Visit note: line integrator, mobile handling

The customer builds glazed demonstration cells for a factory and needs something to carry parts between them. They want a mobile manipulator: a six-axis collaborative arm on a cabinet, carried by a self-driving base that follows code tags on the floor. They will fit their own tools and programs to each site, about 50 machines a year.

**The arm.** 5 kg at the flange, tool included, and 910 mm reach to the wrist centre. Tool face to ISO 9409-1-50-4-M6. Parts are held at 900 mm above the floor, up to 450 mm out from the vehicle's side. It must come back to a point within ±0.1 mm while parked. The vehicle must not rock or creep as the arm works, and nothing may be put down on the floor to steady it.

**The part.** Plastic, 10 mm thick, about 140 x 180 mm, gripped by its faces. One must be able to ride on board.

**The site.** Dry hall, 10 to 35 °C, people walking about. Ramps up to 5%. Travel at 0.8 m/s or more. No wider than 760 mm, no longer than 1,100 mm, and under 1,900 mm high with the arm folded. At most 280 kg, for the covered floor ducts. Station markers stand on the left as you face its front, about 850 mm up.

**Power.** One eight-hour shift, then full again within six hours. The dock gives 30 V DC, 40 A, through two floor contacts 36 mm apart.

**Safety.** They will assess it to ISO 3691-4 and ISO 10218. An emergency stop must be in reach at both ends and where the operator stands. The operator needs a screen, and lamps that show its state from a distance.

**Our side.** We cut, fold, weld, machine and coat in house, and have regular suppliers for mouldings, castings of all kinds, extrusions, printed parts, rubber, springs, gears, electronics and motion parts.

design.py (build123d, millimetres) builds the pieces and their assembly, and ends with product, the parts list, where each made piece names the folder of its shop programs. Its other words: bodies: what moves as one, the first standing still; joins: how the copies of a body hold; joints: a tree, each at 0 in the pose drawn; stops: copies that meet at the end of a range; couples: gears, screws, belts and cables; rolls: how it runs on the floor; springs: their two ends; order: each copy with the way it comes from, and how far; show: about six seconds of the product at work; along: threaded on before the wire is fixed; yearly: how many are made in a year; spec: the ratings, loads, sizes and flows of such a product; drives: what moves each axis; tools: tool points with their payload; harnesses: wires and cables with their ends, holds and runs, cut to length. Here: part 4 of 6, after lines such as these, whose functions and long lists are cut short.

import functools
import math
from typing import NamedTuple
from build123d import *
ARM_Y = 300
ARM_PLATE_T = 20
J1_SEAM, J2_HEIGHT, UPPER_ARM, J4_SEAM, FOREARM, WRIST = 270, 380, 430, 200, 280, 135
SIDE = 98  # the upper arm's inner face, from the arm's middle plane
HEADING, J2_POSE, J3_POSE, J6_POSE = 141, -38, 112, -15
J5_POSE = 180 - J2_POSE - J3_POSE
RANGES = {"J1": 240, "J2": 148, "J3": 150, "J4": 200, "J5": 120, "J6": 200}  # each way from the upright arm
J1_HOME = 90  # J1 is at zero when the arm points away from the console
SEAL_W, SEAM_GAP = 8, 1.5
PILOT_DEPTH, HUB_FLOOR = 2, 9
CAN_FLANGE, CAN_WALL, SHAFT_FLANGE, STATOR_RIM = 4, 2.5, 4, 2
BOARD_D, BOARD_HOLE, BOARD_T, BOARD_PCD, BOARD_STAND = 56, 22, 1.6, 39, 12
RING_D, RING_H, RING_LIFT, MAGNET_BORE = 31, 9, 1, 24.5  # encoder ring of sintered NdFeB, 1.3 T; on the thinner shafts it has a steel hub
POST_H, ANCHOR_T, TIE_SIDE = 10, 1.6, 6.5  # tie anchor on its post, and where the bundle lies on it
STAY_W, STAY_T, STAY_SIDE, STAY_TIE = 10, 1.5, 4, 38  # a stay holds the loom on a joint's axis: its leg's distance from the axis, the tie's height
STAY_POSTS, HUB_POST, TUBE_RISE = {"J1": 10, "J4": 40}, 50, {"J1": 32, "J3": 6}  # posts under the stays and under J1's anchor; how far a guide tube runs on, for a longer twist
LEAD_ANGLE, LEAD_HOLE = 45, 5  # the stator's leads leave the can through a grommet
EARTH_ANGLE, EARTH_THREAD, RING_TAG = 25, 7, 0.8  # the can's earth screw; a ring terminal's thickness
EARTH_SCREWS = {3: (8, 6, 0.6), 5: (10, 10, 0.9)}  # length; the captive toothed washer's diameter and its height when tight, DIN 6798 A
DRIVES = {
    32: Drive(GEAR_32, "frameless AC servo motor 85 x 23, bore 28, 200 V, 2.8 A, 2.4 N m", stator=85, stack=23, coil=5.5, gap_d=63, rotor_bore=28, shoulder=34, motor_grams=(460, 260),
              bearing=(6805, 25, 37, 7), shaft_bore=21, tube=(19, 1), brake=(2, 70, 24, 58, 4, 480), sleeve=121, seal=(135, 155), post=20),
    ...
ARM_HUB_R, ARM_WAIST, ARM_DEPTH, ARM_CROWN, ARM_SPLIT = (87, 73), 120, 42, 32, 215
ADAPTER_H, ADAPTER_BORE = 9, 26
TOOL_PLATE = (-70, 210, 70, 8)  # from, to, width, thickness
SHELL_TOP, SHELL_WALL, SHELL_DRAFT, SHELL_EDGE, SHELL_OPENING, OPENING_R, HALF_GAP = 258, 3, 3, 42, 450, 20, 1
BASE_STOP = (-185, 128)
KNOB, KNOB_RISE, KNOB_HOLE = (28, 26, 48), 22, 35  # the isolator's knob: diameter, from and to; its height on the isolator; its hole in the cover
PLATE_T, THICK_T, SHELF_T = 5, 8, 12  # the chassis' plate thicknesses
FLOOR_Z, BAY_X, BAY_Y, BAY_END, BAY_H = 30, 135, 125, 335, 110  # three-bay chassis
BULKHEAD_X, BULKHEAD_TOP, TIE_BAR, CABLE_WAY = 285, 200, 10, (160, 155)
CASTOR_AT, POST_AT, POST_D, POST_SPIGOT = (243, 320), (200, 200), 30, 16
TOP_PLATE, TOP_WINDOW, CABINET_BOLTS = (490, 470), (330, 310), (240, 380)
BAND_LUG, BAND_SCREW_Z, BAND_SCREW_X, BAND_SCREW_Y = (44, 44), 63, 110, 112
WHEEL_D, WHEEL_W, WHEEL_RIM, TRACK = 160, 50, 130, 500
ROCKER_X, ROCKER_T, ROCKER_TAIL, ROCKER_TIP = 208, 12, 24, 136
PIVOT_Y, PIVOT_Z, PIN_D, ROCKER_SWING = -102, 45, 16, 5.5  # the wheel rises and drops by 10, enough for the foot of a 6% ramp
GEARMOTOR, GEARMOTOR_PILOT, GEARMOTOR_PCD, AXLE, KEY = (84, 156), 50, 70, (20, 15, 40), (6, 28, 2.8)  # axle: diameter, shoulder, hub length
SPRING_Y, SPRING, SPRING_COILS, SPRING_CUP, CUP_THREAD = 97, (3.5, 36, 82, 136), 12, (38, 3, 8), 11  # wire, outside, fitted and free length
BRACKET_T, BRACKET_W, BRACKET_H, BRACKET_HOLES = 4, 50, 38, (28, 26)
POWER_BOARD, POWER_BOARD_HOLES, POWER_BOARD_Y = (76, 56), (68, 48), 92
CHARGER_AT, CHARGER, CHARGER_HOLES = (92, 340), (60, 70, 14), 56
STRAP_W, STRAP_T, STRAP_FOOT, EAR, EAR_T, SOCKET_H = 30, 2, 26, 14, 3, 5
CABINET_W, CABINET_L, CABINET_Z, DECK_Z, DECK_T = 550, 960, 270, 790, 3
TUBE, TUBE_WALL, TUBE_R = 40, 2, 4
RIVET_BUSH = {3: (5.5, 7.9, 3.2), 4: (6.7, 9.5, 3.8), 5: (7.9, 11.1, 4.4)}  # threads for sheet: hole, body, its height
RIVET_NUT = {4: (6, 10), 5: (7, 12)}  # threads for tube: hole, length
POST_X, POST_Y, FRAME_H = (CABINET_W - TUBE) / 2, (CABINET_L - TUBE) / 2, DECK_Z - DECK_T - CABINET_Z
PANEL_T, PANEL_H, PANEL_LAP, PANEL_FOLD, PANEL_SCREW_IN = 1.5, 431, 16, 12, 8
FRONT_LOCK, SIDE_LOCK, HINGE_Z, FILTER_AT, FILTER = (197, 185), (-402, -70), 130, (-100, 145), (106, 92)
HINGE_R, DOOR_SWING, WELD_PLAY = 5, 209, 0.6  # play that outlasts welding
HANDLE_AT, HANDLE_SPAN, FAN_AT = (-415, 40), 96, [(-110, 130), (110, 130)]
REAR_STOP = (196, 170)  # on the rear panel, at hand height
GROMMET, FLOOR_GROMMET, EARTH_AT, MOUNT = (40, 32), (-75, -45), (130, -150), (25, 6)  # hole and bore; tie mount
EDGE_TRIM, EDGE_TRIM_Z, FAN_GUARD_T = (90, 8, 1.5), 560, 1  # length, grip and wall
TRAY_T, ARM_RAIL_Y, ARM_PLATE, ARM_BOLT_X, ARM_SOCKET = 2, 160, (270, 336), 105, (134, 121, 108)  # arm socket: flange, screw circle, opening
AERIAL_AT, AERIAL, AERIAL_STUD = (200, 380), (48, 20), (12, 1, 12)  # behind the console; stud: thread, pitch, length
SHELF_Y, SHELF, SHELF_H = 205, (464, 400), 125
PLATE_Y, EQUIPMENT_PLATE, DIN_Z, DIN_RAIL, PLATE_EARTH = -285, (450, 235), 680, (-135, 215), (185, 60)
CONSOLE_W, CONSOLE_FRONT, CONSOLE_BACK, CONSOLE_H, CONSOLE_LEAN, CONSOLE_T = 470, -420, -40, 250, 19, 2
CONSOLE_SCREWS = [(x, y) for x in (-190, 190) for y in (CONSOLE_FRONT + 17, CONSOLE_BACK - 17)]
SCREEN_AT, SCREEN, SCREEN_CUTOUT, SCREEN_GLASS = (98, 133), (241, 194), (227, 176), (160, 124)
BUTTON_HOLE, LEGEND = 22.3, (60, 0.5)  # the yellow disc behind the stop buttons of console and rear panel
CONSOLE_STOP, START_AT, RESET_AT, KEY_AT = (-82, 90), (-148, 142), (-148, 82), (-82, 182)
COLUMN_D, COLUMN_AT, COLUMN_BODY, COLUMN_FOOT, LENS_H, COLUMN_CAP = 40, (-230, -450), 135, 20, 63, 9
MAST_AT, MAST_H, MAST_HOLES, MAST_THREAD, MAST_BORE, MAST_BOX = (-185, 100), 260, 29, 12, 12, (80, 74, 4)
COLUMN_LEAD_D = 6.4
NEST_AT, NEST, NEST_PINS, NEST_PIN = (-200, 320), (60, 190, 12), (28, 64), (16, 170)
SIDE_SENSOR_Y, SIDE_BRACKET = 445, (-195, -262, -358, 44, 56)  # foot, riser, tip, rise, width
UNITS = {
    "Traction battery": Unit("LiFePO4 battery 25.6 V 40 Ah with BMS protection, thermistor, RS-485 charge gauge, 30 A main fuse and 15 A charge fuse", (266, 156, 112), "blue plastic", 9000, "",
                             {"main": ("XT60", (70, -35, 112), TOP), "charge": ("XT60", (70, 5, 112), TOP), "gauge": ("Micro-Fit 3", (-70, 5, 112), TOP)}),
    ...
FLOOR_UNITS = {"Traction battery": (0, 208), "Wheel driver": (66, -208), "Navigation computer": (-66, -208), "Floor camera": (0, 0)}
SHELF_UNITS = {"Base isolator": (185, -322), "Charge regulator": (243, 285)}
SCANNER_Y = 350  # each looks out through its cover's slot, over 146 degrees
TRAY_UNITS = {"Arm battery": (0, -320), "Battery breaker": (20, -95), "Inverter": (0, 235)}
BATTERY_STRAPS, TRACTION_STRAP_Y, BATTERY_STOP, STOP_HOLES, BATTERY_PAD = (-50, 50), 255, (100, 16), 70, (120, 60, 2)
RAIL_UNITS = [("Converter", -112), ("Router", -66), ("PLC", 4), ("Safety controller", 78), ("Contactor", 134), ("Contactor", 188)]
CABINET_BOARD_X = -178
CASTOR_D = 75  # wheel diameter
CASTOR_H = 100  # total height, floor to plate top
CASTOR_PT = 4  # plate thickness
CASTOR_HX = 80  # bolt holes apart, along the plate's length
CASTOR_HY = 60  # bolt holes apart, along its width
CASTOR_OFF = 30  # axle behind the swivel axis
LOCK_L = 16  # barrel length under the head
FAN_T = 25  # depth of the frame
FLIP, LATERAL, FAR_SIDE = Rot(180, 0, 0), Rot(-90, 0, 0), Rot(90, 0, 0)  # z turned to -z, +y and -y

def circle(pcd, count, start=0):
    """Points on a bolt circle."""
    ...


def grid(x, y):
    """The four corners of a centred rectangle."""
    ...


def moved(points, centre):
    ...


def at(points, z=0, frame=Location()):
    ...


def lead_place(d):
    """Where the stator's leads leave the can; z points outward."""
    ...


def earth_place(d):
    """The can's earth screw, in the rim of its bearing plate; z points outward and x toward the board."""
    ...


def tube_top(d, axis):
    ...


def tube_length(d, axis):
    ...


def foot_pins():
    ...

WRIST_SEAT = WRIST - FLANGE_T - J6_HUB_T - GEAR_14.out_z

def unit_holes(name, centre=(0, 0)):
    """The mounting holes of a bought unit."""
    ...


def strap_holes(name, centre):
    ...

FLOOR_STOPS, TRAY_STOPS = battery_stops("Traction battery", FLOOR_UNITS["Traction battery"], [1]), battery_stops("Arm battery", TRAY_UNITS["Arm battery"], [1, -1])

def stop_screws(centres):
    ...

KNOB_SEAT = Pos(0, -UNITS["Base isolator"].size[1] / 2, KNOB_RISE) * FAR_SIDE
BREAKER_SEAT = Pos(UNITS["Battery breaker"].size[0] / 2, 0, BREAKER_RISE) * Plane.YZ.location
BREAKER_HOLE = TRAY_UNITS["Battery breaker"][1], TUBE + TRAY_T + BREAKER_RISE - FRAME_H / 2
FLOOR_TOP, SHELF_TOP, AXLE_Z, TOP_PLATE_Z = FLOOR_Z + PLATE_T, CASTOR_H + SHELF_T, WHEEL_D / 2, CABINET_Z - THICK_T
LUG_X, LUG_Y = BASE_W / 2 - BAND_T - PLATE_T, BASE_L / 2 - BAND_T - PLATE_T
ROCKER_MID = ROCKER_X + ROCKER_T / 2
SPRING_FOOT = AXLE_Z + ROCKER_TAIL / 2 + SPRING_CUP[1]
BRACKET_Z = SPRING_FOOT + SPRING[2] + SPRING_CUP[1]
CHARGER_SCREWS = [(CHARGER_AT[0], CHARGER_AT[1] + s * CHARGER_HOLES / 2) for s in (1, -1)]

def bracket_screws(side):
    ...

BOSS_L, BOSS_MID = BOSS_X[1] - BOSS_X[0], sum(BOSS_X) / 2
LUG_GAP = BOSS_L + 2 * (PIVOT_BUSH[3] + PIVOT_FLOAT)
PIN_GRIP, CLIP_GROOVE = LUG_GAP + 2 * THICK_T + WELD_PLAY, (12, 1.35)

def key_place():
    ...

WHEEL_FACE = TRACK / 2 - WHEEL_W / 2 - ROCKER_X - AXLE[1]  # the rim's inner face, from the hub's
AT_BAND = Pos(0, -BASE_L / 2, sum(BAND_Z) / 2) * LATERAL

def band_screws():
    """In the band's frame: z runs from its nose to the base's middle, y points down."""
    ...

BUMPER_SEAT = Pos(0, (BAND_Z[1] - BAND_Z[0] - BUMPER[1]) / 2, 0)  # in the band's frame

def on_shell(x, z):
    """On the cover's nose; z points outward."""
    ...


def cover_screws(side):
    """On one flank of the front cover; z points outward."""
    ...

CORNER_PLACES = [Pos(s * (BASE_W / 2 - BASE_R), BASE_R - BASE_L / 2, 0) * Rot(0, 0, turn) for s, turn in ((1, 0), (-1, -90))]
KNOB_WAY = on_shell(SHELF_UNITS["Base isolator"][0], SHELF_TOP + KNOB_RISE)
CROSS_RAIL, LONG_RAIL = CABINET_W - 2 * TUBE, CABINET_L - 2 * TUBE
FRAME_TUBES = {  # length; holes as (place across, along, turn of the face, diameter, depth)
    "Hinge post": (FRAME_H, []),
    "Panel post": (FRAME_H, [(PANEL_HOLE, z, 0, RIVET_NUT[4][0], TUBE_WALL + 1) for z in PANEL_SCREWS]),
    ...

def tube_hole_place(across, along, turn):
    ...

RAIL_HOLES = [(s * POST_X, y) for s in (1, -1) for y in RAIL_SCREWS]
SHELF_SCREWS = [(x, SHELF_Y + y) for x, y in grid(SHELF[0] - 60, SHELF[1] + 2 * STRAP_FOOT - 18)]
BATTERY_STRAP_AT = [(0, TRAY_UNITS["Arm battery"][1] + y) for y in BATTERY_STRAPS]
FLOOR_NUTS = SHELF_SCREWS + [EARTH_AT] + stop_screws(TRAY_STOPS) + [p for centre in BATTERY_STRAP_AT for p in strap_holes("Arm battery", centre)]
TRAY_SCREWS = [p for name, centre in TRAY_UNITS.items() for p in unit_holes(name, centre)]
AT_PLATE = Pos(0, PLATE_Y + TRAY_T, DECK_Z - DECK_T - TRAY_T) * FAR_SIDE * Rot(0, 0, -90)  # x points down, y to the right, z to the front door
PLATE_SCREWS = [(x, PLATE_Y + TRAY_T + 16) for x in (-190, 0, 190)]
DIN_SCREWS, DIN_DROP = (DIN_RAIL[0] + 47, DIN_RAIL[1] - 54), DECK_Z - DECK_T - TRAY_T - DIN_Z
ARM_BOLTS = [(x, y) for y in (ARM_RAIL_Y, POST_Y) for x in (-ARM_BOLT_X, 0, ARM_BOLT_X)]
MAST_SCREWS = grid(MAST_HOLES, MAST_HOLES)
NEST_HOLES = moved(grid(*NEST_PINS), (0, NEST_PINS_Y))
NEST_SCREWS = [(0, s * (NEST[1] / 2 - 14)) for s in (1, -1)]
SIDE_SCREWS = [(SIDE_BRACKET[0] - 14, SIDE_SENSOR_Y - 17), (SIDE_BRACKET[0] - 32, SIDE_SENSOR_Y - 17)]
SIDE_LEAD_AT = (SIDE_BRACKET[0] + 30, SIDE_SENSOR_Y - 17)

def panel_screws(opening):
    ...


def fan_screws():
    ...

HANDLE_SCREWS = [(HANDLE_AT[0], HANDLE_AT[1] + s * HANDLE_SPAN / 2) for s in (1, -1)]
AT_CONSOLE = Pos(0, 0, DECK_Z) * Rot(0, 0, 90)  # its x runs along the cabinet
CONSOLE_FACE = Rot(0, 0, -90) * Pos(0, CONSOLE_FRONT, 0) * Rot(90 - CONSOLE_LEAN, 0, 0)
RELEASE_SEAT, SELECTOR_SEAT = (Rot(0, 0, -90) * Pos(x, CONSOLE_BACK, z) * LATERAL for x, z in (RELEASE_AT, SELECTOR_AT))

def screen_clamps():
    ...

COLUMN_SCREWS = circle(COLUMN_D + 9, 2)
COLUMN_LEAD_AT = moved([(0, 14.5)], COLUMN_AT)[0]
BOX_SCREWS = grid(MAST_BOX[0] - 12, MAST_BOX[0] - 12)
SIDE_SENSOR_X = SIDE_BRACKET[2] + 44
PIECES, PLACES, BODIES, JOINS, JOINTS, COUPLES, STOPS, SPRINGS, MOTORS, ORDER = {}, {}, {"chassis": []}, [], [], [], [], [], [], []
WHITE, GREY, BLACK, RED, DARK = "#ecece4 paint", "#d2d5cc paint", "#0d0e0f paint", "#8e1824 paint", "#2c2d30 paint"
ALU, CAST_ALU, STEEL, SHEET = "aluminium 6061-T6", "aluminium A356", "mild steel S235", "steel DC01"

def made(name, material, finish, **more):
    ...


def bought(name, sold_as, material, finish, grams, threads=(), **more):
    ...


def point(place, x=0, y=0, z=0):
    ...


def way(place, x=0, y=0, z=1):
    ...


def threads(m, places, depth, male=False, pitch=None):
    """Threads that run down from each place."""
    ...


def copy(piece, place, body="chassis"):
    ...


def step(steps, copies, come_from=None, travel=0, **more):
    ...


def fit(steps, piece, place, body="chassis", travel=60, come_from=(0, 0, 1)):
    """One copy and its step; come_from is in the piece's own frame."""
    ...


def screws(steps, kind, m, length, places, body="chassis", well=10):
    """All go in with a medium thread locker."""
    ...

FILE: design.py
def earth_screw(steps, place, body="chassis", m=3):
    """Clamps a ring terminal on bare metal, and is locked by its toothed washer; in the arm the wire will leave along the place's x."""
    length, _, high = EARTH_SCREWS[m]
    piece = bought(f"Earth screw M{m}x{length}", f"hexagon socket button screw M{m} x {length} with captive toothed lock washer", "steel", "zinc steel", round(0.021 * m ** 3, 1), threads(m, [Pos()], length - high, male=True))
    return fit(steps, piece, place * Pos(0, 0, RING_TAG), body, length + 10)


def group(steps, name, own_steps, come_from, travel, **more):
    steps.append({"group": name, "steps": own_steps})
    step(steps, ["@" + name], come_from, travel, **more)


def hinge(name, on, moves, place, limits=None, **more):
    JOINTS.append({"name": name, "type": "hinge", "on": on, "moves": moves, "at": point(place), "axis": way(place), **({"range": limits} if limits else {}), **more})


def standoffs(steps, height, places, body="chassis"):
    piece = bought(f"Standoff M3x{height}", f"brass hexagon spacer M3, male and female, {height} long", "brass", "brass", round(0.22 * height, 1),
                   threads(3, [Pos(0, 0, 0)], 6, male=True) + threads(3, [Pos(0, 0, height)], min(7, height - 1)))
    return step(steps, [copy(piece, place, body) for place in places], way(places[0]), 15)


def rivet_bushes(steps, m, places, sheet):
    """Each place lies on the sheet's back, with z into the sheet."""
    piece = bought(f"Rivet bush M{m}", f"serrated rivet bush M{m}", "steel", "zinc steel", round(0.12 * m * m, 1), threads(m, [Pos(0, 0, TRAY_T - 0.1)], RIVET_BUSH[m][2] + TRAY_T - 0.1))
    JOINS.extend([name, sheet, "crimp"] for name in step(steps, [copy(piece, place) for place in places], way(places[0], z=-1), 4))  # the spigot is riveted over, flush


def rivet_nuts(steps, m, places, tube):
    piece = bought(f"Rivet nut M{m}", f"knurled blind rivet nut M{m}, flush head", "steel", "zinc steel", round(0.06 * m * m, 1), threads(m, [Pos(0, 0, -TUBE_WALL)], RIVET_NUT[m][1] - TUBE_WALL))
    JOINS.extend([name, tube, "crimp"] for name in step(steps, [copy(piece, place) for place in places], way(places[0]), 15))  # head and upset collar left off


def dowels(steps, d, length, places, body="chassis"):
    PIECES[f"Dowel {d}x{length}"] = {"bought": f"ISO2338 {d}x{length}"}
    return step(steps, [copy(f"Dowel {d}x{length}", place, body) for place in places], way(places[0]), length + 5)


# ---------------------------------------------------------------- the base
FITTED, MOUNT_STEPS = {}, {}  # copies that the wiring ends on or is tied to; the steps after which tie mounts are stuck on
LAST_STEPS = []  # the base's covers go on when all else is done
SIDEWAYS = Plane.YZ.location  # x along the base, y up, z to the right


def placed(name):
    piece, _, number = name.rpartition("-")
    return PLACES[piece][int(number) - 1]


def weld(steps, piece, place, to, come_from=(0, 0, 1), body="chassis", travel=30):
    name = step(steps, [copy(piece, place, body)], list(come_from), travel)[0]
    JOINS.extend([name, other, "weld"] for other in to)  # MIG fillets
    return name


def nuts(steps, m, places):
    PIECES[f"Nut M{m}"] = {"bought": f"ISO4032 M{m}"}
    step(steps, [copy(f"Nut M{m}", place) for place in places], way(places[0]), 15)


def unit(name, place, steps=ORDER, come_from=(0, 0, 1), travel=200, screw=8):
    u = UNITS[name]
    box = fit(steps, bought(name, u.sold_as, "ABS" if "plastic" in u.finish else "aluminium", u.finish, u.grams), place, travel=travel, come_from=come_from)
    if unit_holes(name):
        screws(steps, "Button", 4, screw, at(unit_holes(name), EAR_T, place))
    return box


def strap(name, place, screw):
    fit(ORDER, made(f"{name} strap", SHEET, "zinc steel"), place, travel=210)
    screws(ORDER, "Button", 5, screw, at(strap_holes(name, (0, 0)), STRAP_T, place))


def stop_bars(centres, z):
    step(ORDER, [copy(made("Battery stop", STEEL, "zinc steel"), place) for place in at(centres, z)], [0, 0, 1], 60)
    screws(ORDER, "Button", 5, 10, at(stop_screws(centres), z + PLATE_T))


def grommet(place, thick, panel):
    piece = bought(f"Grommet {thick}", f"quick-fit rubber grommet for a {GROMMET[0]} mm hole, bore {GROMMET[1]}, {thick} mm panel", "rubber EPDM", "black rubber", 4 + thick)
    JOINS.append([fit(ORDER, piece, place, travel=15), panel, "snap"])


def power_board(steps, place):
    standoffs(steps, BOARD_STAND, at(grid(*POWER_BOARD_HOLES), 0, place))
    fit(steps, made("Power board", "FR4", "green"), place * Pos(0, 0, BOARD_STAND))
    screws(steps, "Cap", 3, 6, at(grid(*POWER_BOARD_HOLES), BOARD_STAND + BOARD_T, place))


def stop_button(steps, name, place, panel):
    sold_as = "emergency stop button 22 mm, 40 mm head, twist release, 2 NC"
    body = copy(bought("Stop button body", sold_as, "PA6", "yellow plastic", 14, threads(22, [Pos(0, 0, -0.5)], 12.5, True, 1.5)), place)
    step(steps, [body, copy(bought("Stop button head", sold_as, "PA6", "#d8321e plastic", 14), place, name)], way(place), 30)
    fit(steps, bought("Stop button nut", sold_as, "PA6", "black plastic", 4, threads(22, [Pos(0, 0, -2)], 6, pitch=1.5)), place * Pos(0, 0, 2 - panel), travel=20, come_from=(0, 0, -1))
    fit(steps, bought("Stop button contacts", sold_as, "PA6", "black plastic", 28), place, travel=15, come_from=(0, 0, -1))
    JOINTS.append({"name": name, "type": "slide", "on": "chassis", "moves": name, "at": point(place), "axis": way(place, z=-1), "range": [0, 5]})


def ring_nut(steps, place, panel):
    return fit(steps, bought("Ring nut", "ring nut M22 x 1", "PA6", "black plastic", 1.5, threads(22, [Pos()], 5, pitch=1)), place * Pos(0, 0, -panel), travel=40, come_from=(0, 0, -1))


def weld_chassis():
    floor = fit(ORDER, made("Chassis floor", STEEL, DARK), Pos(0, 0, FLOOR_Z))
    lug = made("Band lug", STEEL, DARK)
    for end in (Rot(0, 0, 180), Rot(0, 0, 0)):
        bulkhead = weld(ORDER, made("Bulkhead", STEEL, DARK), end * Pos(0, BAY_Y + PLATE_T, 0) * FAR_SIDE, [floor])
        for s in (1, -1):
            side = weld(ORDER, made("Bay side", STEEL, DARK), end * Pos(s * (BAY_X + PLATE_T / 2) - PLATE_T / 2, (BAY_END + BAY_Y + PLATE_T) / 2, FLOOR_Z) * SIDEWAYS, [floor, bulkhead])
            shelf = weld(ORDER, made("Castor shelf", STEEL, DARK), end * (Pos(0, 0, CASTOR_H) if s > 0 else Pos(0, 0, SHELF_TOP) * Rot(0, 180, 0)), [side, bulkhead])
            weld(ORDER, made("Load post", STEEL, DARK), end * Pos(s * POST_AT[0], POST_AT[1], SHELF_TOP), [shelf])
            for place in cover_screws(-s):
                weld(ORDER, made("Cover lug", STEEL, DARK), end * Rot(0, 0, 180) * place * Pos(0, 0, -SHELL_WALL - PLATE_T), [shelf])
            weld(ORDER, lug, end * Pos(s * BAND_SCREW_X, LUG_Y + PLATE_T, FLOOR_Z) * FAR_SIDE, [floor])
            weld(ORDER, lug, end * Pos(s * (LUG_X + PLATE_T / 2) - PLATE_T / 2, BAND_SCREW_Y, FLOOR_Z) * SIDEWAYS, [bulkhead], way(end, s, 0, 0))
    for s in (1, -1):
        for offset in (-LUG_GAP / 2 - THICK_T, LUG_GAP / 2):
            weld(ORDER, made("Pivot lug", STEEL, DARK), Pos(s * BOSS_MID + offset, PIVOT_Y, PIVOT_Z) * SIDEWAYS, ["Bulkhead-1"], (0, 1, 0))


def fit_castors():
    sold_as = "heavy swivel castor with hardened races, top plate 100 x 85, 75 x 32 polyurethane, 150 kg"
    for k, (x, y) in enumerate(grid(2 * CASTOR_AT[0], 2 * CASTOR_AT[1]), 1):
        place, fork, wheel = Pos(x, y, CASTOR_H) * Rot(0, 0, 90), f"castor {k} fork", f"castor {k} wheel"
        step(ORDER, [copy(bought("Castor plate", sold_as, STEEL, "zinc steel", 310), place), copy(bought("Castor fork", sold_as, STEEL, "zinc steel", 320), place, fork),
                     copy(bought("Castor wheel", sold_as, "polyurethane on nylon", "dark grey rubber", 115), place, wheel)], [0, 0, -1], 110)
        screws(ORDER, "Cap", 8, 12, at(grid(CASTOR_HX, CASTOR_HY), CASTOR_PT, place * FLIP))
        hinge(fork, "chassis", fork, place)
        hinge(wheel, fork, wheel, place * Pos(-CASTOR_OFF, 0, CASTOR_D / 2 - CASTOR_H) * LATERAL)


def fit_wheel(side, s):
    rocker, wheel, bench = f"{side} rocker", f"{side} wheel", []
    sold_as = "brushless planetary gear motor 24 V 200 W, 25 to 1, 15 N m, with encoder and a brake with a latching hand release"
    axle, pivot = Pos(s * ROCKER_X, 0, AXLE_Z) * Rot(0, 0, 90 - 90 * s) * SIDEWAYS, Pos(s * BOSS_MID, PIVOT_Y, PIVOT_Z) * Rot(0, s * 90, 0)
    arm = fit(bench, made("Rocker", STEEL, "zinc steel"), Pos(s * ROCKER_MID - ROCKER_T / 2, 0, AXLE_Z) * SIDEWAYS, rocker)
    boss = weld(bench, made("Rocker boss", STEEL, "zinc steel"), pivot * Pos(0, 0, -BOSS_L / 2), [arm], (s, 0, 0), rocker)
    for side_of_boss in (pivot, pivot * FLIP):
        JOINS.append([fit(bench, bought("Pivot bush", "flanged composite bush 16 x 18 x 12, flange 24", "bronze", "bronze", 6.3), side_of_boss * Pos(0, 0, BOSS_L / 2), rocker, 20), boss, "press"])
    motor = step(bench, [copy(bought("Gear motor case", sold_as, "aluminium", "black paint", 3400, threads(6, at(circle(GEARMOTOR_PCD, 4, 45)), 12)), axle, rocker),
                         copy(bought("Gear motor shaft", sold_as, "steel C45", "bright steel", 250, threads(8, [Pos(0, 0, AXLE[1] + AXLE[2] - 1)], 18)), axle, wheel)], way(axle, z=-1), 70)
    screws(bench, "Button", 6, 20, at(circle(GEARMOTOR_PCD, 4, 45), ROCKER_T, axle), rocker)
    cup, foot = made("Spring cup", ALU, "aluminium"), Pos(s * ROCKER_MID, SPRING_Y, SPRING_FOOT)
    fit(bench, cup, foot * Pos(0, 0, -SPRING_CUP[1]), rocker)
    screws(bench, "Cap", 6, 16, [foot * Pos(0, 0, SPRING_CUP[2] - SPRING_CUP[1])], rocker)
    group(ORDER, rocker, bench, None, 0, turn={"at": [s * ROCKER_MID, BAY_Y, AXLE_Z], "axis": [1, 0, 0], "angle": 10}, path=[[0, -15, 0], [0, 0, -160]])
    head = pivot * FLIP * Pos(0, 0, LUG_GAP / 2 + THICK_T) * Rot(0, 0, 90 + 90 * s)  # the pin goes in from the middle bay, and its clip from below
    pin = fit(ORDER, made("Pivot pin", "stainless steel 303", "stainless steel"), head, travel=PIN_GRIP + 6)
    PIECES["Pin clip"] = {"bought": "DIN6799 12"}
    JOINS.append([fit(ORDER, "Pin clip", head * Pos(0, 0, -PIN_GRIP - 1.325), travel=25, come_from=(-1, 0, 0)), pin, "snap"])
    JOINS.append([fit(ORDER, bought("Wheel key", "parallel key 6 x 6 x 28, round ends", "steel C45", "bright steel", 7.5), axle * key_place(), wheel, 15), motor[1], "press"])
    bench = []
    hub = fit(bench, made("Wheel hub", ALU, "aluminium"), axle * Pos(0, 0, AXLE[1]), wheel)
    JOINS.append([fit(bench, bought("Tyre", "polyurethane tyre 160 x 50 on a steel band, bore 130", "polyurethane", "dark grey rubber", 750), axle * Pos(0, 0, AXLE[1] + WHEEL_FACE), wheel), hub, "glue"])
    group(ORDER, wheel, bench, way(axle), 120)
    fit(ORDER, bought("Wheel washer", "large washer M8, 8.4 x 30 x 3", "steel", "zinc steel", 15), axle * Pos(0, 0, AXLE[1] + AXLE[2]), wheel)
    screws(ORDER, "Cap", 8, 16, [axle * Pos(0, 0, AXLE[1] + AXLE[2] + 3)], wheel)
    spring = fit(ORDER, made("Wheel spring", "spring steel", "blackened steel"), foot, rocker, 120)
    top, bench = Pos(s * ROCKER_MID, SPRING_Y, BRACKET_Z), []
    fit(bench, made("Spring bracket", STEEL, "zinc steel"), top * Rot(0, 0, 90))
    fit(bench, cup, top * FLIP)
    screws(bench, "Cap", 6, 20, [top * FLIP * Pos(0, 0, SPRING_CUP[2])])
    nuts(bench, 6, [top * Pos(0, 0, BRACKET_T)])
    group(ORDER, f"{side} spring bracket", bench, [0, 0, 1], 70)
    screws(ORDER, "Cap", 5, 10, [Pos(x, BAY_Y - BRACKET_T, z) * FAR_SIDE for x, z in bracket_screws(s)])
    hinge(rocker, "chassis", rocker, Pos(s * BOSS_MID, PIVOT_Y, PIVOT_Z) * SIDEWAYS, [-ROCKER_SWING, ROCKER_SWING])
    hinge(wheel, rocker, wheel, Pos(s * TRACK / 2, 0, AXLE_Z) * Rot(0, -90, 0))
    STOPS.extend({"joint": rocker, "at": swing, "between": [arm, "Bulkhead-2"]} for swing in (-ROCKER_SWING, ROCKER_SWING))
    SPRINGS.append({"copy": spring, "from": [rocker, point(foot)], "to": ["chassis", point(foot, z=SPRING[2])]})
    MOTORS.append({"joint": wheel, "by": motor, "rated": 15, "peak": 35, "speed": 720, "brake": True})


def fit_isolator():
    place = Pos(*SHELF_UNITS["Base isolator"], SHELF_TOP)
    unit("Base isolator", place)
    ORDER[-2]["put"].append(copy(bought("Isolator knob", UNITS["Base isolator"].sold_as, "PA6", "black plastic", 14), place * KNOB_SEAT, "isolator knob"))
    hinge("isolator knob", "chassis", "isolator knob", place * KNOB_SEAT, [0, 90])


def fit_base():
    weld_chassis()
    MOUNT_STEPS["chassis"] = ORDER, ORDER[-1]
    for k, end in enumerate((Rot(0, 0, 180), Rot(0, 0, 0)), 1):
        for s in (1, -1):
            grommet(end * Pos(s * CABLE_WAY[0], BAY_Y + PLATE_T, CABLE_WAY[1]) * FAR_SIDE, PLATE_T, f"Bulkhead-{k}")
    fit_castors()
    fit_wheel("right", 1)
    fit_wheel("left", -1)
    fit(ORDER, bought("Charge contacts", "charging collector, two plated copper shoes in an insulating block, 30 V 40 A", "PA6", "copper", 140), Pos(*CHARGER_AT, FLOOR_Z) * FLIP, travel=15)
    screws(ORDER, "Button", 4, 16, [p * FLIP for p in at(CHARGER_SCREWS, FLOOR_Z - CHARGER[2] + 3)])
    power_board(ORDER, Pos(0, POWER_BOARD_Y, FLOOR_TOP))
    stop_bars(FLOOR_STOPS, FLOOR_TOP)
    pad = bought("Battery pad", "self-adhesive EPDM pad 120 x 60 x 2", "rubber EPDM", "black rubber", 16)
    for s, side in ((1, "Bay side-3"), (-1, "Bay side-4")):
        JOINS.append([fit(ORDER, pad, Pos(s * BAY_X, FLOOR_UNITS["Traction battery"][1], FLOOR_Z + BAY_H / 2) * Rot(0, 0, 90 + 90 * s) * SIDEWAYS, travel=20), side, "glue"])
    for name, centre in FLOOR_UNITS.items():
        unit(name, Pos(*centre, FLOOR_TOP))
    strap("Traction battery", Pos(0, TRACTION_STRAP_Y, SHELF_TOP), 10)  # with the strap off, the pack lifts out backward over the scanner
    unit("Charge regulator", Pos(*SHELF_UNITS["Charge regulator"], SHELF_TOP))
    fit_isolator()
    for name, end in (("front", Rot(0, 0, 0)), ("rear", Rot(0, 0, 180))):
        unit("Safety scanner", end * Pos(0, -SCANNER_Y, FLOOR_TOP))
        band = fit(ORDER, made("Band", STEEL, "#f2f0ee paint"), end * AT_BAND, travel=400, come_from=(0, 0, -1))
        screws(ORDER, "Button", 5, 8, [end * AT_BAND * p for p in band_screws()])
        bumper = bought("Bumper", "self-adhesive safety switching edge 18 x 8, EPDM, 8.2 kohm end resistor, M8 socket", "rubber EPDM", "black rubber", 190)
        JOINS.append([fit(ORDER, bumper, end * AT_BAND * BUMPER_SEAT, travel=400, come_from=(0, 0, -1)), band, "glue"])
        bench = []
        cover = fit(bench, made("Base cover", "ABS", RED), end)
        MOUNT_STEPS[cover] = bench, bench[0]
        if name == "rear":
            JOINS.append([fit(bench, bought("Blanking plug", f"snap-in blanking plug for a {KNOB_HOLE} mm hole", "TPE", "black plastic", 3), end * KNOB_WAY, travel=15), cover, "snap"])
        for corner in CORNER_PLACES:
            light = bought("Corner light", "LED corner light 24 V 2 W, with foam tape", "PC", "#c9b8a8 plastic", 20)  # a flexible strip, drawn as it sits
            JOINS.append([fit(bench, light, end * corner, travel=20, come_from=(1, -1, 0)), cover, "glue"])
        stop_button(bench, f"{name} stop", end * on_shell(*BASE_STOP) * Rot(0, 0, 90), SHELL_WALL)
        group(LAST_STEPS, f"{name} cover", bench, None, 0, path=[[0, 0, 2], point(end, y=-CABINET_L / 2)])
        screws(LAST_STEPS, "Button", 5, 8, [end * place for place in cover_screws(1) + cover_screws(-1)])
    fit(ORDER, made("Top plate", STEEL, DARK), Pos(0, 0, TOP_PLATE_Z))
    screws(ORDER, "Countersunk", 8, 25, at(grid(2 * POST_AT[0], 2 * POST_AT[1]), CABINET_Z))


# ---------------------------------------------------------------- the cabinet
FRAME_MID, LOW_RAIL, HIGH_RAIL = CABINET_Z + FRAME_H / 2, CABINET_Z + TUBE / 2, CABINET_Z + FRAME_H - TUBE / 2
TRAY_TOP = CABINET_Z + TUBE + TRAY_T
WALLS = {name: Rot(0, 0, turn) * Pos(0, -depth / 2, FRAME_MID) * FAR_SIDE  # x to the right and y up as seen from outside
         for name, turn, depth in (("Front door", 0, CABINET_L), ("Side door", -90, CABINET_W), ("Rear panel", 180, CABINET_L), ("Right panel", 90, CABINET_W))}
DOORS = {"Front door": (-1, CROSS_RAIL, FRONT_LOCK, "Panel post-1"), "Side door": (1, LONG_RAIL, SIDE_LOCK, "Panel post-2")}  # hinge side, opening, lock, post that it shuts on
HINGE_SOLD_AS = "weld-on drop hinge, 50 long, lift-off"


def door_hinges(name):
    s, opening, *_ = DOORS[name]
    return [WALLS[name] * Pos(s * (opening / 2 + PANEL_LAP + HINGE_R), z, HINGE_R) * LATERAL for z in (-HINGE_Z, HINGE_Z)]


def weld_frame():
    bench, across = [], Rot(0, 0, 90) * FAR_SIDE
    for name in [*FRAME_TUBES, "Rail sleeve"]:
        made(name, STEEL, GREY)
    posts = {(-1, -1): ("Hinge post", Rot()), (1, -1): ("Panel post", Rot(0, 0, -90)), (-1, 1): ("Panel post", Rot(0, 180, 0)), (1, 1): ("Corner post", Rot())}
    first = fit(bench, "Foot rail", Pos(0, -CABINET_BOLTS[1] / 2, LOW_RAIL) * across)
    low = {i: weld(bench, "Long rail", Pos(i * POST_X, 0, LOW_RAIL) * FAR_SIDE, [first]) for i in (-1, 1)}
    second = weld(bench, "Foot rail", Pos(0, CABINET_BOLTS[1] / 2, LOW_RAIL) * across, low.values())
    for x, y in grid(*CABINET_BOLTS):
        weld(bench, "Rail sleeve", Pos(x, y, CABINET_Z + TUBE_WALL), [first if y < 0 else second], travel=TUBE)  # dressed flush
    post = {(i, j): weld(bench, name, Pos(i * POST_X, j * POST_Y, FRAME_MID) * turn, [low[i]]) for (i, j), (name, turn) in posts.items()}
    high = [weld(bench, "Long rail", Pos(i * POST_X, 0, HIGH_RAIL) * FAR_SIDE, [post[i, -1], post[i, 1]]) for i in (-1, 1)]
    for name, j, z in (("End rail", -1, LOW_RAIL), ("End rail", 1, LOW_RAIL), ("End rail", -1, HIGH_RAIL), ("Arm rail", 1, HIGH_RAIL)):
        weld(bench, name, Pos(0, j * POST_Y, z) * across, [post[-1, j], post[1, j]])
    weld(bench, "Arm rail", Pos(0, ARM_RAIL_Y, HIGH_RAIL) * across, high)
    for x, y in ARM_BOLTS:
        weld(bench, "Rail sleeve", Pos(x, y, HIGH_RAIL - TUBE / 2), ["Arm rail-1" if y == POST_Y else "Arm rail-2"], (0, 0, -1), travel=TUBE)
    for name, (s, opening, lock, shut_post) in DOORS.items():
        for place in door_hinges(name):
            weld(bench, bought("Hinge pin half", HINGE_SOLD_AS, STEEL, GREY, 18), place * Rot(0, 0, 45 - 45 * s), [post[-1, -1]], way(WALLS[name]))
        weld(bench, made("Lock keeper", STEEL, GREY), WALLS[name] * Pos(-s * opening / 2, lock[1], PANEL_T - LOCK_L - 0.2 + WELD_PLAY) * Rot(0, 0, 90 + 90 * s), [shut_post], way(WALLS[name]))
    for tube in [*low.values(), *high, *post.values()]:  # rivet nuts go into the coated frame
        holes = FRAME_TUBES[tube.rpartition("-")[0]][1]
        for turn in sorted({hole[2] for hole in holes}):
            rivet_nuts(bench, 5 if "rail" in tube else 4, [placed(tube) * tube_hole_place(*hole[:3]) for hole in holes if hole[2] == turn], tube)
    group(ORDER, "frame", bench, [0, 0, 1], 50)


def fit_equipment():
    bench = []
    floor = fit(bench, made("Cabinet floor", "galvanised steel DX51D", "zinc steel"), Pos(0, 0, TRAY_TOP - TRAY_T))
    for m, points in ((5, FLOOR_NUTS), (4, TRAY_SCREWS)):
        rivet_bushes(bench, m, at(points, TRAY_TOP - TRAY_T), floor)
    group(ORDER, "cabinet floor", bench, None, 0, path=[[0, 0, 6], [CABINET_W + 10, 0, 0]])
    screws(ORDER, "Button", 5, 12, at(RAIL_HOLES, TRAY_TOP))
    screws(ORDER, "Cap", 8, 50, at(grid(*CABINET_BOLTS), TRAY_TOP))
    MOUNT_STEPS["Cabinet floor-1"] = MOUNT_STEPS["Arm rail-1"] = ORDER, ORDER[-1]
    FITTED["earth"] = earth_screw(ORDER, Pos(*EARTH_AT, TRAY_TOP), m=5)
    grommet(Pos(*FLOOR_GROMMET, TRAY_TOP - TRAY_T), TRAY_T, floor)
    stop_bars(TRAY_STOPS, TRAY_TOP)
    for name, centre in TRAY_UNITS.items():
        unit(name, Pos(*centre, TRAY_TOP), travel=150)
    fit(ORDER, bought("Breaker shaft", UNITS["Battery breaker"].sold_as, "steel", "zinc steel", 50), placed("Battery breaker-1") * BREAKER_SEAT, "breaker handle", 20)
    hinge("breaker handle", "chassis", "breaker handle", placed("Breaker shaft-1"), [0, 90])
    for centre in BATTERY_STRAP_AT:
        strap("Arm battery", Pos(*centre, TRAY_TOP), 8)
    bench = []
    shelf = fit(bench, made("Controller shelf", "galvanised steel DX51D", "zinc steel"), Pos(0, SHELF_Y, TRAY_TOP) * Rot(0, 0, 90))
    rivet_bushes(bench, 4, at(unit_holes("Arm controller", (0, SHELF_Y)), TRAY_TOP + SHELF_H), shelf)
    group(ORDER, "shelf", bench, [0, 0, 1], 150)
    screws(ORDER, "Button", 5, 8, at(SHELF_SCREWS, TRAY_TOP + TRAY_T))
    unit("Arm controller", Pos(0, SHELF_Y, TRAY_TOP + SHELF_H + TRAY_T), come_from=(1, 0, 0), travel=520)


def signal_column(steps, place, body, high, colours):
    sold_as = f"LED signal column 40 mm, 24 V, {len(colours)} tiers, with flying leads"
    parts = [copy(bought(body, sold_as, "PC", "#3a3d3c plastic" if high == COLUMN_BODY else "white plastic", round(0.7 * high) + 5), place)]
    for k, (colour, finish) in enumerate(colours):
        parts.append(copy(bought(f"Column lens {colour}", sold_as, "PC", finish + " plastic", 35), place * Pos(0, 0, high + k * LENS_H)))
    parts.append(copy(bought(body.replace("body", "cap"), sold_as, "PC", "#3a3d3c plastic" if high == COLUMN_BODY else "white plastic", 6), place * Pos(0, 0, high + len(colours) * LENS_H)))
    step(steps, parts, [0, 0, 1], 30)
    screws(steps, "Cap", 3, 6, at(COLUMN_SCREWS, EAR_T + 0.5, place))


def fit_console(steps):
    bench, face = [], AT_CONSOLE * CONSOLE_FACE
    hood = fit(bench, made("Console hood", SHEET, GREY), AT_CONSOLE)
    rivet_bushes(bench, 5, [place * FLIP for place in at(CONSOLE_SCREWS, DECK_Z + CONSOLE_T)], hood)
    for s in (1, -1):
        weld(bench, made("Console side", SHEET, GREY), Pos(s * (CONSOLE_W - CONSOLE_T) / 2 - CONSOLE_T / 2, 0, DECK_Z) * SIDEWAYS, [hood], (s, 0, 0))
    MOUNT_STEPS["Console hood-1"] = MOUNT_STEPS["Console side-2"] = bench, bench[-1]
    place, sold_as = face * Pos(*SCREEN_AT, 0), "touchscreen panel 8.4 inch, 24 V 10 W, Ethernet"
    parts = [copy(bought("Touchscreen", sold_as, "PC-ABS", "#23251f plastic", 1300), place), copy(bought("Screen glass", sold_as, "glass", "#f3efc0 plastic", 70), place * Pos(0, 0, 4))]
    JOINS.append(step(bench, parts, way(place), 60) + ["glue"])
    for clamp in screen_clamps():
        fit(bench, bought("Screen clamp", "panel mounting clamp M4", "zinc", "zinc", 9, threads(4, [Pos(6.5, 0, 4)], 8)), place * clamp, travel=7, come_from=(1, 0, 0))
    screws(bench, "Cap", 4, 20, [place * clamp * Pos(6.5, 0, 14 - CONSOLE_T - 20) * FLIP for clamp in screen_clamps()])
    fit(bench, bought("Stop legend", f"yellow legend disc {LEGEND[0]} mm for a 22 mm stop button", "PVC", "yellow plastic", 1.7), face * Pos(*CONSOLE_STOP, 0), travel=10)
    stop_button(bench, "console stop", face * Pos(*CONSOLE_STOP, LEGEND[1]), CONSOLE_T + LEGEND[1])
    for name, place, sold_as, moving, finish in (("Start button", face * Pos(*START_AT), "push button 22 mm, momentary, 1 NO, lit green 24 V", "cap", "#38e05a plastic"),
                                                 ("Reset button", face * Pos(*RESET_AT), "push button 22 mm, momentary, 1 NO", "cap", "white plastic"),
                                                 ("Mode switch", face * Pos(*KEY_AT), "key switch 22 mm, 2 positions, 1 NO", "key", "chrome"),
                                                 ("Release button", AT_CONSOLE * RELEASE_SEAT, "push button 22 mm with full guard, momentary, 1 NO, blue", "cap", "blue plastic"),
                                                 ("Axis selector", AT_CONSOLE * SELECTOR_SEAT, "key switch 22 mm, 7 positions, binary coded, key free at 0 only", "key", "chrome")):
        joint = name.lower()
        step(bench, [copy(bought(f"{name} body", sold_as, "PA6", "chrome", 22, threads(22, [Pos()], 16, True, 1)), place), copy(bought(f"{name} {moving}", sold_as, "PC", finish, 4), place, joint)], way(place), 45)
        FITTED["console"] = ring_nut(bench, place, CONSOLE_T)
        JOINTS.append({"name": joint, "type": "slide" if moving == "cap" else "hinge", "on": "chassis", "moves": joint, "at": point(place), "axis": way(place, z=-1), "range": [0, {"Mode switch": 90, "Axis selector": 180}.get(name, 2)]})
    group(steps, "console", bench, [0, 0, 1], 40)
    screws(steps, "Button", 5, 10, [p * FLIP for p in at(CONSOLE_SCREWS, DECK_Z - DECK_T)])

def fit_deck():
    """The deck is fitted out on the bench, with the equipment plate hanging under it."""
    deck, bench = [], []
    fit(deck, made("Deck", STEEL, GREY), Pos(0, 0, DECK_Z - DECK_T))
    sheet = fit(bench, made("Equipment plate", "galvanised steel DX51D", "zinc steel"), AT_PLATE)
    MOUNT_STEPS.update({"Deck-1": (deck, deck[0]), "Equipment plate-1": (bench, bench[0])})
    on_plate = Pos(0, PLATE_Y, DIN_Z) * FAR_SIDE
    board = on_plate * Pos(CABINET_BOARD_X, 0, 0) * Rot(0, 0, 90)
    for m, places in ((5, at(PLATE_SCREWS, DECK_Z - DECK_T - TRAY_T)), (5, [AT_PLATE * Pos(*PLATE_EARTH, TRAY_T) * FLIP]), (4, at([(x, 0) for x in DIN_SCREWS], -TRAY_T, on_plate)), (3, at(grid(*POWER_BOARD_HOLES), -TRAY_T, board))):
        rivet_bushes(bench, m, places, sheet)
    FITTED["plate earth"] = earth_screw(bench, AT_PLATE * Pos(*PLATE_EARTH) * FLIP, m=5)
    rail = fit(bench, bought("Mounting rail", "DIN rail 35 x 7.5, 350 long", STEEL, "zinc steel", 125), on_plate)
    screws(bench, "Button", 4, 8, at([(x, 0) for x in DIN_SCREWS], 1, on_plate))
    for name, x in RAIL_UNITS:
        JOINS.append([unit(name, on_plate * Pos(x, 0, 7.5), bench, travel=20), rail, "snap"])
    power_board(bench, board)
    for s in (1, -1):  # the wiring passes round both sides of the plate
        trim = bought("Edge trim", f"adhesive-lined edging strip for {TRAY_T} mm sheet, {EDGE_TRIM[0]} long", "PVC", "black plastic", 4)
        JOINS.append([fit(bench, trim, Pos(s * EQUIPMENT_PLATE[0] / 2, PLATE_Y + TRAY_T / 2, EDGE_TRIM_Z) * Rot(0, 0, 90 - 90 * s), travel=15, come_from=(1, 0, 0)), sheet, "glue"])
    for place, d in zip(at([MAST_AT, SIDE_LEAD_AT, COLUMN_LEAD_AT], DECK_Z - DECK_T), (MAST_BORE, MAST_BORE, COLUMN_LEAD_D)):
        JOINS.append([fit(deck, bought(f"Snap bush {d:.0f}", f"snap bush for a {d} mm hole", "PA6", "black plastic", round(d * d / 480, 1)), place, travel=10, come_from=(0, 0, -1)), "Deck-1", "snap"])  # its barbs are left off
    rivet_bushes(deck, 5, at(moved(NEST_SCREWS, NEST_AT) + SIDE_SCREWS, DECK_Z - DECK_T), "Deck-1")
    group(deck, "equipment plate", bench, [0, 0, -1], 30)
    screws(deck, "Button", 5, 10, at(PLATE_SCREWS, DECK_Z))
    signal_column(deck, Pos(*COLUMN_AT, DECK_Z), "Front column body", COLUMN_BODY, (("green", "#8cf59a"), ("amber", "#ffd83a")))
    fit_console(deck)
    mast = Pos(*MAST_AT, DECK_Z)
    fit(deck, made("Mast", "aluminium 6063-T6", "anodised aluminium"), mast)
    fit(deck, made("Mast doubler", STEEL, "zinc steel"), mast * FLIP * Pos(0, 0, DECK_T))
    screws(deck, "Button", 5, 16, at(MAST_SCREWS, DECK_T + PLATE_T, mast * FLIP))
    fit(deck, bought("Mast box", "junction box 80 x 80 x 74, drilled", "aluminium", WHITE, 290, threads(4, at(BOX_SCREWS, MAST_BOX[1]), 10)), mast * Pos(0, 0, MAST_H))
    screws(deck, "Button", 5, 12, at(MAST_SCREWS, MAST_H + MAST_BOX[2], mast))
    bench = []  # the column's leads are fed down the mast before the lid goes on
    fit(bench, made("Mast box lid", "aluminium 5052-H32", WHITE), mast * Pos(0, 0, MAST_H + MAST_BOX[1]))
    signal_column(bench, mast * Pos(0, 0, MAST_H + MAST_BOX[1] + MAST_BOX[2]), "Rear column body", COLUMN_FOOT, (("red", "#ffb4b0"), ("middle", "#eeeee6"), ("top", "#eeeee6")))
    group(deck, "rear column", bench, [0, 0, 1], 45)
    screws(deck, "Button", 4, 12, at(BOX_SCREWS, MAST_H + MAST_BOX[1] + MAST_BOX[2], mast))
    (m, pitch, long), sold_as = AERIAL_STUD, "screw-mount WLAN puck aerial 48 x 20, 2.4 and 5 GHz, with nut, coax lead and angled SMA plug"
    fit(deck, bought("Aerial", sold_as, "ABS", "black plastic", 45, threads(m, [Pos()], long, True, pitch)), Pos(*AERIAL_AT, DECK_Z), travel=20)
    fit(deck, bought("Aerial nut", sold_as, "brass", "nickel", 5, threads(m, [Pos()], 4, pitch=pitch)), Pos(*AERIAL_AT, DECK_Z - DECK_T), travel=20, come_from=(0, 0, -1))
    nest = fit(deck, made("Nest plate", ALU, BLACK), Pos(*NEST_AT, DECK_Z))
    screws(deck, "Cap", 5, 20, at(moved(NEST_SCREWS, NEST_AT), DECK_Z + NEST[2]))
    for place in at(moved(NEST_HOLES, NEST_AT), DECK_Z + NEST[2]):
        JOINS.append([fit(deck, made("Nest pin", "steel C45", BLACK), place), nest, "glue"])
    fit(deck, made("Sensor bracket", STEEL, BLACK), Pos(0, SIDE_SENSOR_Y, DECK_Z))
    screws(deck, "Button", 5, 12, at(SIDE_SCREWS, DECK_Z + PLATE_T))
    unit("Side sensor", Pos(SIDE_SENSOR_X, SIDE_SENSOR_Y, DECK_Z + SIDE_BRACKET[3] + PLATE_T), deck, travel=30)
    group(ORDER, "deck", deck, [0, 0, 1], 260)
    screws(ORDER, "Button", 5, 12, at(RAIL_HOLES, DECK_Z))
    plate, top = fit(ORDER, made("Arm plate", ALU, "anodised aluminium"), Pos(0, ARM_Y, DECK_Z)), Pos(0, ARM_Y, DECK_Z + ARM_PLATE_T)
    screws(ORDER, "Cap", 8, 60, [p * FLIP for p in at(ARM_BOLTS, HIGH_RAIL - TUBE / 2)])
    JOINS.extend([pin, plate, "press"] for pin in dowels(ORDER, 6, 20, at(foot_pins(), -12, top)))
    fit(ORDER, bought("Arm socket", "connector plate with a heavy-duty power socket, 18 poles and earth, 500 V 16 A, and an M23 17-way signal socket", "aluminium", "nickel", 340), top)  # two stock sockets, mounted to order
    screws(ORDER, "Cap", 4, 10, at(circle(ARM_SOCKET[1], 4, 45), EAR_T, top))


def close_cabinet():
    for name, wall in WALLS.items():
        bench, body = [], name.lower() if name in DOORS else "chassis"
        panel = fit(bench, made(name, SHEET, BLACK), wall * Rot(0, 0, -90), body)
        if name == "Rear panel":
            for k, centre in enumerate(FAN_AT, 1):
                place, sold_as = wall * Pos(*centre, 0) * Rot(0, 180, math.copysign(90, centre[0])), "axial fan 92 x 92 x 25, 24 V, 87 m3/h"
                step(bench, [copy(bought("Fan frame", sold_as, "PBT-GF30", "black plastic", 50), place), copy(bought("Fan rotor", sold_as, "PBT-GF30", "black plastic", 34), place, f"fan {k}")], way(place), 30)
                hinge(f"fan {k}", "chassis", f"fan {k}", place)
                fit(bench, bought("Finger guard", "finger guard 92 x 92", "steel", "chrome", 30), place * Pos(0, 0, FAN_T), travel=20)
            screws(bench, "Button", 4, 35, at(fan_screws(), PANEL_T, wall))
            nuts(bench, 4, [p * FLIP for p in at(fan_screws(), -FAN_T - FAN_GUARD_T, wall)])
            place = wall * Pos(*REAR_STOP, PANEL_T)
            fit(bench, "Stop legend", place, travel=10)
            stop_button(bench, "panel stop", place * Pos(0, 0, LEGEND[1]), PANEL_T + LEGEND[1])
        if name == "Right panel":
            place, sold_as = wall * Pos(*BREAKER_HOLE, PANEL_T), UNITS["Battery breaker"].sold_as
            step(bench, [copy(bought("Handle plate", sold_as, "PA6", "yellow plastic", 32, threads(22, [Pos()], 16, True, 1)), place),
                         copy(bought("Breaker handle", sold_as, "PA6", "#d8321e plastic", 22), place, "breaker handle")], way(place), 30)
            ring_nut(bench, place, PANEL_T)
        if name not in DOORS:
            group(ORDER, name.lower(), bench, way(wall), 50)
            screws(ORDER, "Button", 4, 12, at(panel_screws(CROSS_RAIL if name == "Rear panel" else LONG_RAIL), PANEL_T, wall))
            continue
        s, _, lock, shut_post = DOORS[name]
        for place in door_hinges(name):
            weld(bench, bought("Hinge socket half", HINGE_SOLD_AS, STEEL, BLACK, 11), place * Rot(0, 0, 45 + 45 * s), [panel], way(wall, s, 0, 0), body)
        place, sold_as, plug = wall * Pos(*lock, PANEL_T) * Rot(0, 0, 90 + 90 * s), "cam lock 19 x 16, cam 35, 2 keys, keyed alike", f"{body} lock"
        fit(bench, bought("Lock barrel", sold_as, "zinc", "chrome", 17.6, threads(19, [Pos()], 16, True, 1)), place, body, 30)
        fit(bench, bought("Lock nut", sold_as, STEEL, "zinc steel", 3.2, threads(19, [Pos(0, 0, -2)], 3, pitch=1)), place * Pos(0, 0, 2 - PANEL_T), body, 30, (0, 0, -1))
        if name == "Front door":
            JOINS.append([fit(bench, bought("Inlet filter", "snap-in filter grille 106 x 106", "ABS", "#34353a plastic", 55), wall * Pos(*FILTER_AT, PANEL_T), body, 20), panel, "snap"])
        else:
            fit(bench, bought("Door handle", "bow handle, 96 centres, M4", "PA6", "black plastic", 35, threads(4, at([(0, HANDLE_SPAN / 2), (0, -HANDLE_SPAN / 2)], 0, FLIP), 10)), wall * Pos(*HANDLE_AT, PANEL_T), body)
            screws(bench, "Button", 4, 8, [p * FLIP for p in at(HANDLE_SCREWS, 0, wall)], body)
        pin = door_hinges(name)[0] * Rot(90 - 90 * s, 0, 0)
        group(ORDER, body, bench, [0, 0, 1], 20, turn={"at": point(pin), "axis": way(pin), "angle": 90})
        inward = way(wall, z=-1)  # the cam goes on from inside, through the open right side
        step(ORDER, [copy(bought("Lock plug", sold_as, "zinc", "chrome", 22.5), place, plug)], path=[[21 * v for v in inward], [0, 0, 90 - lock[1]], [45 * v for v in inward], [CABINET_W, 0, 0]])
        hinge(body, "chassis", body, pin, [0, DOOR_SWING], after={plug: 90}, lifts_off=True, holds_by="hand")
        hinge(plug, body, plug, place * Rot(90 - 90 * s, 0, 0), [0, 90])
        STOPS.append({"joint": body, "at": 0, "between": [panel, shut_post]})


# ---------------------------------------------------------------- the arm, from the pedestal out
ARM_FOOT = Pos(0, ARM_Y, DECK_Z + ARM_PLATE_T)
AT_SHOULDER = ARM_FOOT * Rot(0, 0, HEADING) * Pos(0, 0, J2_HEIGHT)
AT_UPPER_ARM = AT_SHOULDER * Rot(0, J2_POSE, 0) * Pos(0, SIDE + ARM_DEPTH, 0) * LATERAL * Rot(0, 0, -90)
AT_ELBOW = AT_SHOULDER * Rot(0, J2_POSE, 0) * Pos(0, 0, UPPER_ARM) * Rot(0, J3_POSE, 0)
AT_FOREARM = AT_ELBOW * Pos(0, 0, J4_SEAM)
AT_WRIST = AT_FOREARM * Pos(0, 0, FOREARM) * Rot(0, J5_POSE, 0)
AT_FLANGE = AT_WRIST * Pos(0, 0, WRIST) * Rot(0, 0, J6_POSE)
AT_TOOL = AT_FLANGE * Pos(0, 0, ADAPTER_H + TOOL_PLATE[3])
SEATS = {"J1": (32, ARM_FOOT * Pos(0, 0, J1_SEAM - DRIVES[32].face)),
         "J2": (32, AT_SHOULDER * LATERAL * Pos(0, 0, SIDE - DRIVES[32].face) * Rot(0, 0, -90)),
         "J3": (25, AT_ELBOW * LATERAL * Pos(0, 0, SIDE - DRIVES[25].face) * Rot(0, 0, 90)),
         "J4": (17, AT_ELBOW * Pos(0, 0, J4_SEAM - DRIVES[17].face) * Rot(0, 0, -90)),
         "J6": (14, AT_WRIST * Pos(0, 0, WRIST_SEAT) * Rot(0, 0, -90))}
POSE = {"J1": HEADING - J1_HOME, "J2": J2_POSE, "J3": J3_POSE, "J4": 0, "J5": J5_POSE, "J6": J6_POSE}
# Rated is the lesser of the reducer's rating and 0.7 of motor torque times ratio. Stretched out with its rated 5 kg, 2 of tool and 3 in the fingers, J2 holds 155 N m, J3 70, J5 16.9 and J6 5.4.
# The brakes close on a standing arm, and on a moving one only if power fails: 240 N m at J1 and J2, and 144 at J3, within the reducers' peaks.
# The controller keeps the tool under 1 m/s and 2 m/s2, in stops too. The arm then tips the base with 223 N m; sideways, with the castors trailed inward (213), the far pair lifts at 319.
# It twists the base with 36 N m, and the braked tyres hold 80 at a friction of 0.36.
RATINGS = {"J1": (178, 300, 124), "J2": (178, 300, 124), "J3": (87, 150, 124), "J4": (22, 43, 297), "J5": (21.9, 50, 356), "J6": (7.8, 22, 360)}  # N m rated, peak; degrees a second


def arm_axis(axis, on, moves, place, g, motor, gear):
    hinge(axis, on, moves, place, [-RANGES[axis] - POSE[axis], RANGES[axis] - POSE[axis]])
    hinge(f"{axis} rotor", on, f"{axis} rotor", place)
    COUPLES.append({"follows": f"{axis} rotor", "drive": axis, "ratio": -g.ratio, "between": [gear[2], gear[1]], "unit": True})
    MOTORS.append({"joint": axis, "by": motor, **dict(zip(("rated", "peak", "speed"), RATINGS[axis])), "brake": True})


def reducer(size, g, axis, on, moves, seat, turn):
    """Housing, output and input shaft of one strain wave unit."""
    housing = bought(f"Reducer {size} housing", g.name, "alloy steel", "grey steel", g.grams[0])
    output = bought(f"Reducer {size} output", g.name, "bearing steel", "bright steel", g.grams[1], threads(g.thread, at(circle(g.out_pcd, g.out_screws), g.out_z), g.thread + 6))
    shaft = bought(f"Reducer {size} input", g.name, "alloy steel", "bright steel", g.grams[2], threads(g.in_thread, at(circle(g.in_pcd, 6), -g.in_z, FLIP), 5.5))
    return [copy(housing, seat, on), copy(output, seat * Rot(0, 0, turn), moves), copy(shaft, seat, f"{axis} rotor")]


def bearing(steps, name, sold_as, sizes, place, inner_body, outer_body, grams):
    rings = [copy(bought(f"{name} {ring} ring", sold_as, "bearing steel", "bright steel", round(grams * share)), place, body) for ring, body, share in (("inner", inner_body, 0.35), ("outer", outer_body, 0.65))]
    return step(steps, rings, way(place, z=-1), 80)


def tie_post(steps, place, body, height=POST_H):
    """A tie anchor on a spacer; the bundle will run along the place's x."""
    standoffs(steps, height, [place], body)
    anchor = fit(steps, bought("Tie anchor", "cable tie anchor for an M3 screw", "PA6", "white plastic", 0.2), place * Pos(0, 0, height), body, 10)
    return anchor, screws(steps, "Cap", 3, 5, [place * Pos(0, 0, height + ANCHOR_T)], body)[0]


def loom_stay(steps, axis, place, reach, body):
    """A stay on a spacer, so far along the place's x; the bundle will run along its z."""
    height = STAY_POSTS[axis]
    standoffs(steps, height, [place * Pos(reach, 0, 0)], body)
    stay = fit(steps, made("Loom stay", SHEET, "zinc steel"), place * Pos(0, 0, height), body, 10)
    return stay, screws(steps, "Cap", 3, 6, [place * Pos(reach, 0, height + STAY_T)], body)[0]


def encoder(steps, shaft, tail, back, on, spins):
    """Ring and board behind a brake, whose back is the place's z = 0; returns the board."""
    hub = ", on a steel hub" * (tail < MAGNET_BORE)
    ring = bought(f"Encoder ring {math.ceil(tail)}", f"ring magnet {RING_D} x {MAGNET_BORE} x {RING_H}, sintered NdFeB N42SH, magnetised across its diameter{hub}, bore {tail} with two flats", "sintered neodymium magnet", "nickel",
                  round(0.006 * RING_H * (RING_D ** 2 - tail ** 2)))
    JOINS.append([fit(steps, ring, back * Pos(0, 0, RING_LIFT), spins, 15), shaft, "glue"])
    standoffs(steps, BOARD_STAND, at(circle(BOARD_PCD, 3), 0, back), on)
    return fit(steps, made("Encoder board", "FR4", "green"), back * Pos(0, 0, BOARD_STAND), on, 15)


def cartridge(axis, on, moves, link, turn=0):
    """Builds one drive on the bench, and screws it into its link."""
    size, seat = SEATS[axis]
    d, spins, bench, can_steps = DRIVES[size], f"{axis} rotor", [], []
    g, rear, (torque, brake_d, brake_l, brake_pcd, brake_m, brake_grams) = d.gear, seat * FLIP, d.brake
    gear = step(bench, reducer(size, g, axis, on, moves, seat, turn))
    shaft = fit(bench, made(f"Rotor shaft {size}", "steel C45", "blackened steel"), seat, spins, 20, (0, 0, -1))
    screws(bench, "Cap", g.in_thread, 8, at(circle(g.in_pcd, 6), SHAFT_FLANGE - g.in_z, rear), spins)
    rotor = fit(bench, bought(f"Motor {d.stator} rotor", d.motor, "steel ring with neodymium magnets", "nickel", d.motor_grams[1]), seat * Pos(0, 0, d.stack_foot), spins, 100, (0, 0, -1))
    rings = bearing(bench, f"Bearing {d.bearing[0]}", f"BEARING {d.bearing[0]}", d.bearing[1:], seat * Pos(0, 0, d.floor - d.bearing[3]), spins, on, d.bearing[2] ** 2 / 65)
    can = fit(can_steps, made(f"Motor can {size}", ALU, "aluminium"), seat, on)
    stator = fit(can_steps, bought(f"Motor {d.stator} stator", d.motor, "laminated silicon steel, potted copper", "copper", d.motor_grams[0]), seat * Pos(0, 0, d.stack_foot), on, 90)
    sleeve = fit(can_steps, bought("Lead grommet", f"silicone sleeve grommet for a {LEAD_HOLE} mm hole", "silicone", "black rubber", 0.1), seat * lead_place(d), on, 10)
    group(bench, f"{axis} stator", can_steps, way(rear), 150)
    brake_piece = "Elbow brake" if axis == "J3" else f"Brake {d.bearing[1]}"
    brake_name = f"spring-applied hollow-shaft brake {torque} N m, 24 V, {brake_d} x {brake_l}"
    brake = [copy(bought(f"{brake_piece} body", brake_name, STEEL, "zinc steel", brake_grams, threads(3, at(circle(BOARD_PCD, 3), brake_l), 7.5)), rear * Pos(0, 0, -d.back), on),
             copy(bought(f"{brake_piece} disc", brake_name, "steel with linings", "black linings", round(brake_grams / 20)), rear * Pos(0, 0, -d.back), spins)]
    step(bench, brake, way(rear), 45)
    screws(bench, "Cap", brake_m, brake_l + brake_m + 2, at(circle(brake_pcd, 3, 60), -d.brake_back, rear), on)
    board = encoder(bench, shaft, d.tail, rear * Pos(0, 0, -d.brake_back), on, spins)
    fixings = at(circle(BOARD_PCD, 3), -d.board_back, rear)
    screws(bench, "Cap", 3, 6, fixings[1:], on)
    bush = fit(bench, made(f"Guide bush {d.tube[0]}", "PA6", "white plastic"), rear * Pos(0, 0, -d.board_back), on, 15)
    earth = earth_screw(bench, seat * earth_place(d), on)
    post = loom_stay(bench, axis, rear * Pos(0, 0, -d.board_back), BOARD_PCD / 2, on) if axis == "J1" else tie_post(bench, fixings[0], on, d.post)
    group(ORDER, f"{axis} cartridge", bench, way(seat), 220)
    screws(ORDER, "Cap", g.thread, {5: 25, 4: 20, 3: 16}[g.thread], at(circle(g.pcd, g.screws), g.flange, seat), on, 40)
    seal = fit(ORDER, bought(f"Lip seal {d.seal[0]}", f"shaft seal {d.seal[0]} x {d.seal[1]} x {SEAL_W}, NBR", "rubber NBR", "black rubber", round(0.4 * d.seal[0])), seat * Pos(0, 0, d.mouth - SEAL_W), on, 15)
    JOINS.extend([[rotor, shaft, "glue"], [stator, can, "glue"], [sleeve, can, "press"], [bush, board, "glue"], [rings[0], shaft, "glue"], [rings[1], can, "glue"], [seal, link, "press"]])  # the seal is drawn as fitted; free, its rim is 0.3 larger and its lip 2 smaller
    arm_axis(axis, on, moves, seat, g, [stator, rotor], gear)
    FITTED[axis] = {"board": board, "stator": stator, "earth": earth, "post": post, "brake": brake[0]}


def output_frame(axis, turn):
    size, seat = SEATS[axis]
    return seat * Pos(0, 0, DRIVES[size].gear.out_z) * Rot(0, 0, turn)


def close_output(axis, turn, holder, body, grip=HUB_FLOOR):
    """Screws a link to a cartridge's output, and bonds the guide tube into it, down to its bush."""
    size, seat = SEATS[axis]
    d, bench = DRIVES[size], []
    screws(ORDER, "Cap", d.gear.thread, grip + 7, at(circle(d.gear.out_pcd, d.gear.out_screws), grip, output_frame(axis, turn)), body)
    top = seat * Pos(0, 0, tube_top(d, axis))
    tube = fit(bench, made(f"Guide tube {size}" + " long" * (axis == "J1"), "aluminium 6063-T6", "aluminium"), top * Pos(0, 0, -tube_length(d, axis)), body)
    bush = fit(bench, f"Guide bush {d.tube[0]}", top, body, 15)
    group(ORDER, f"{axis} guide", bench, way(seat), 190)
    JOINS.extend([[bush, tube, "glue"], [tube, holder, "glue"]])
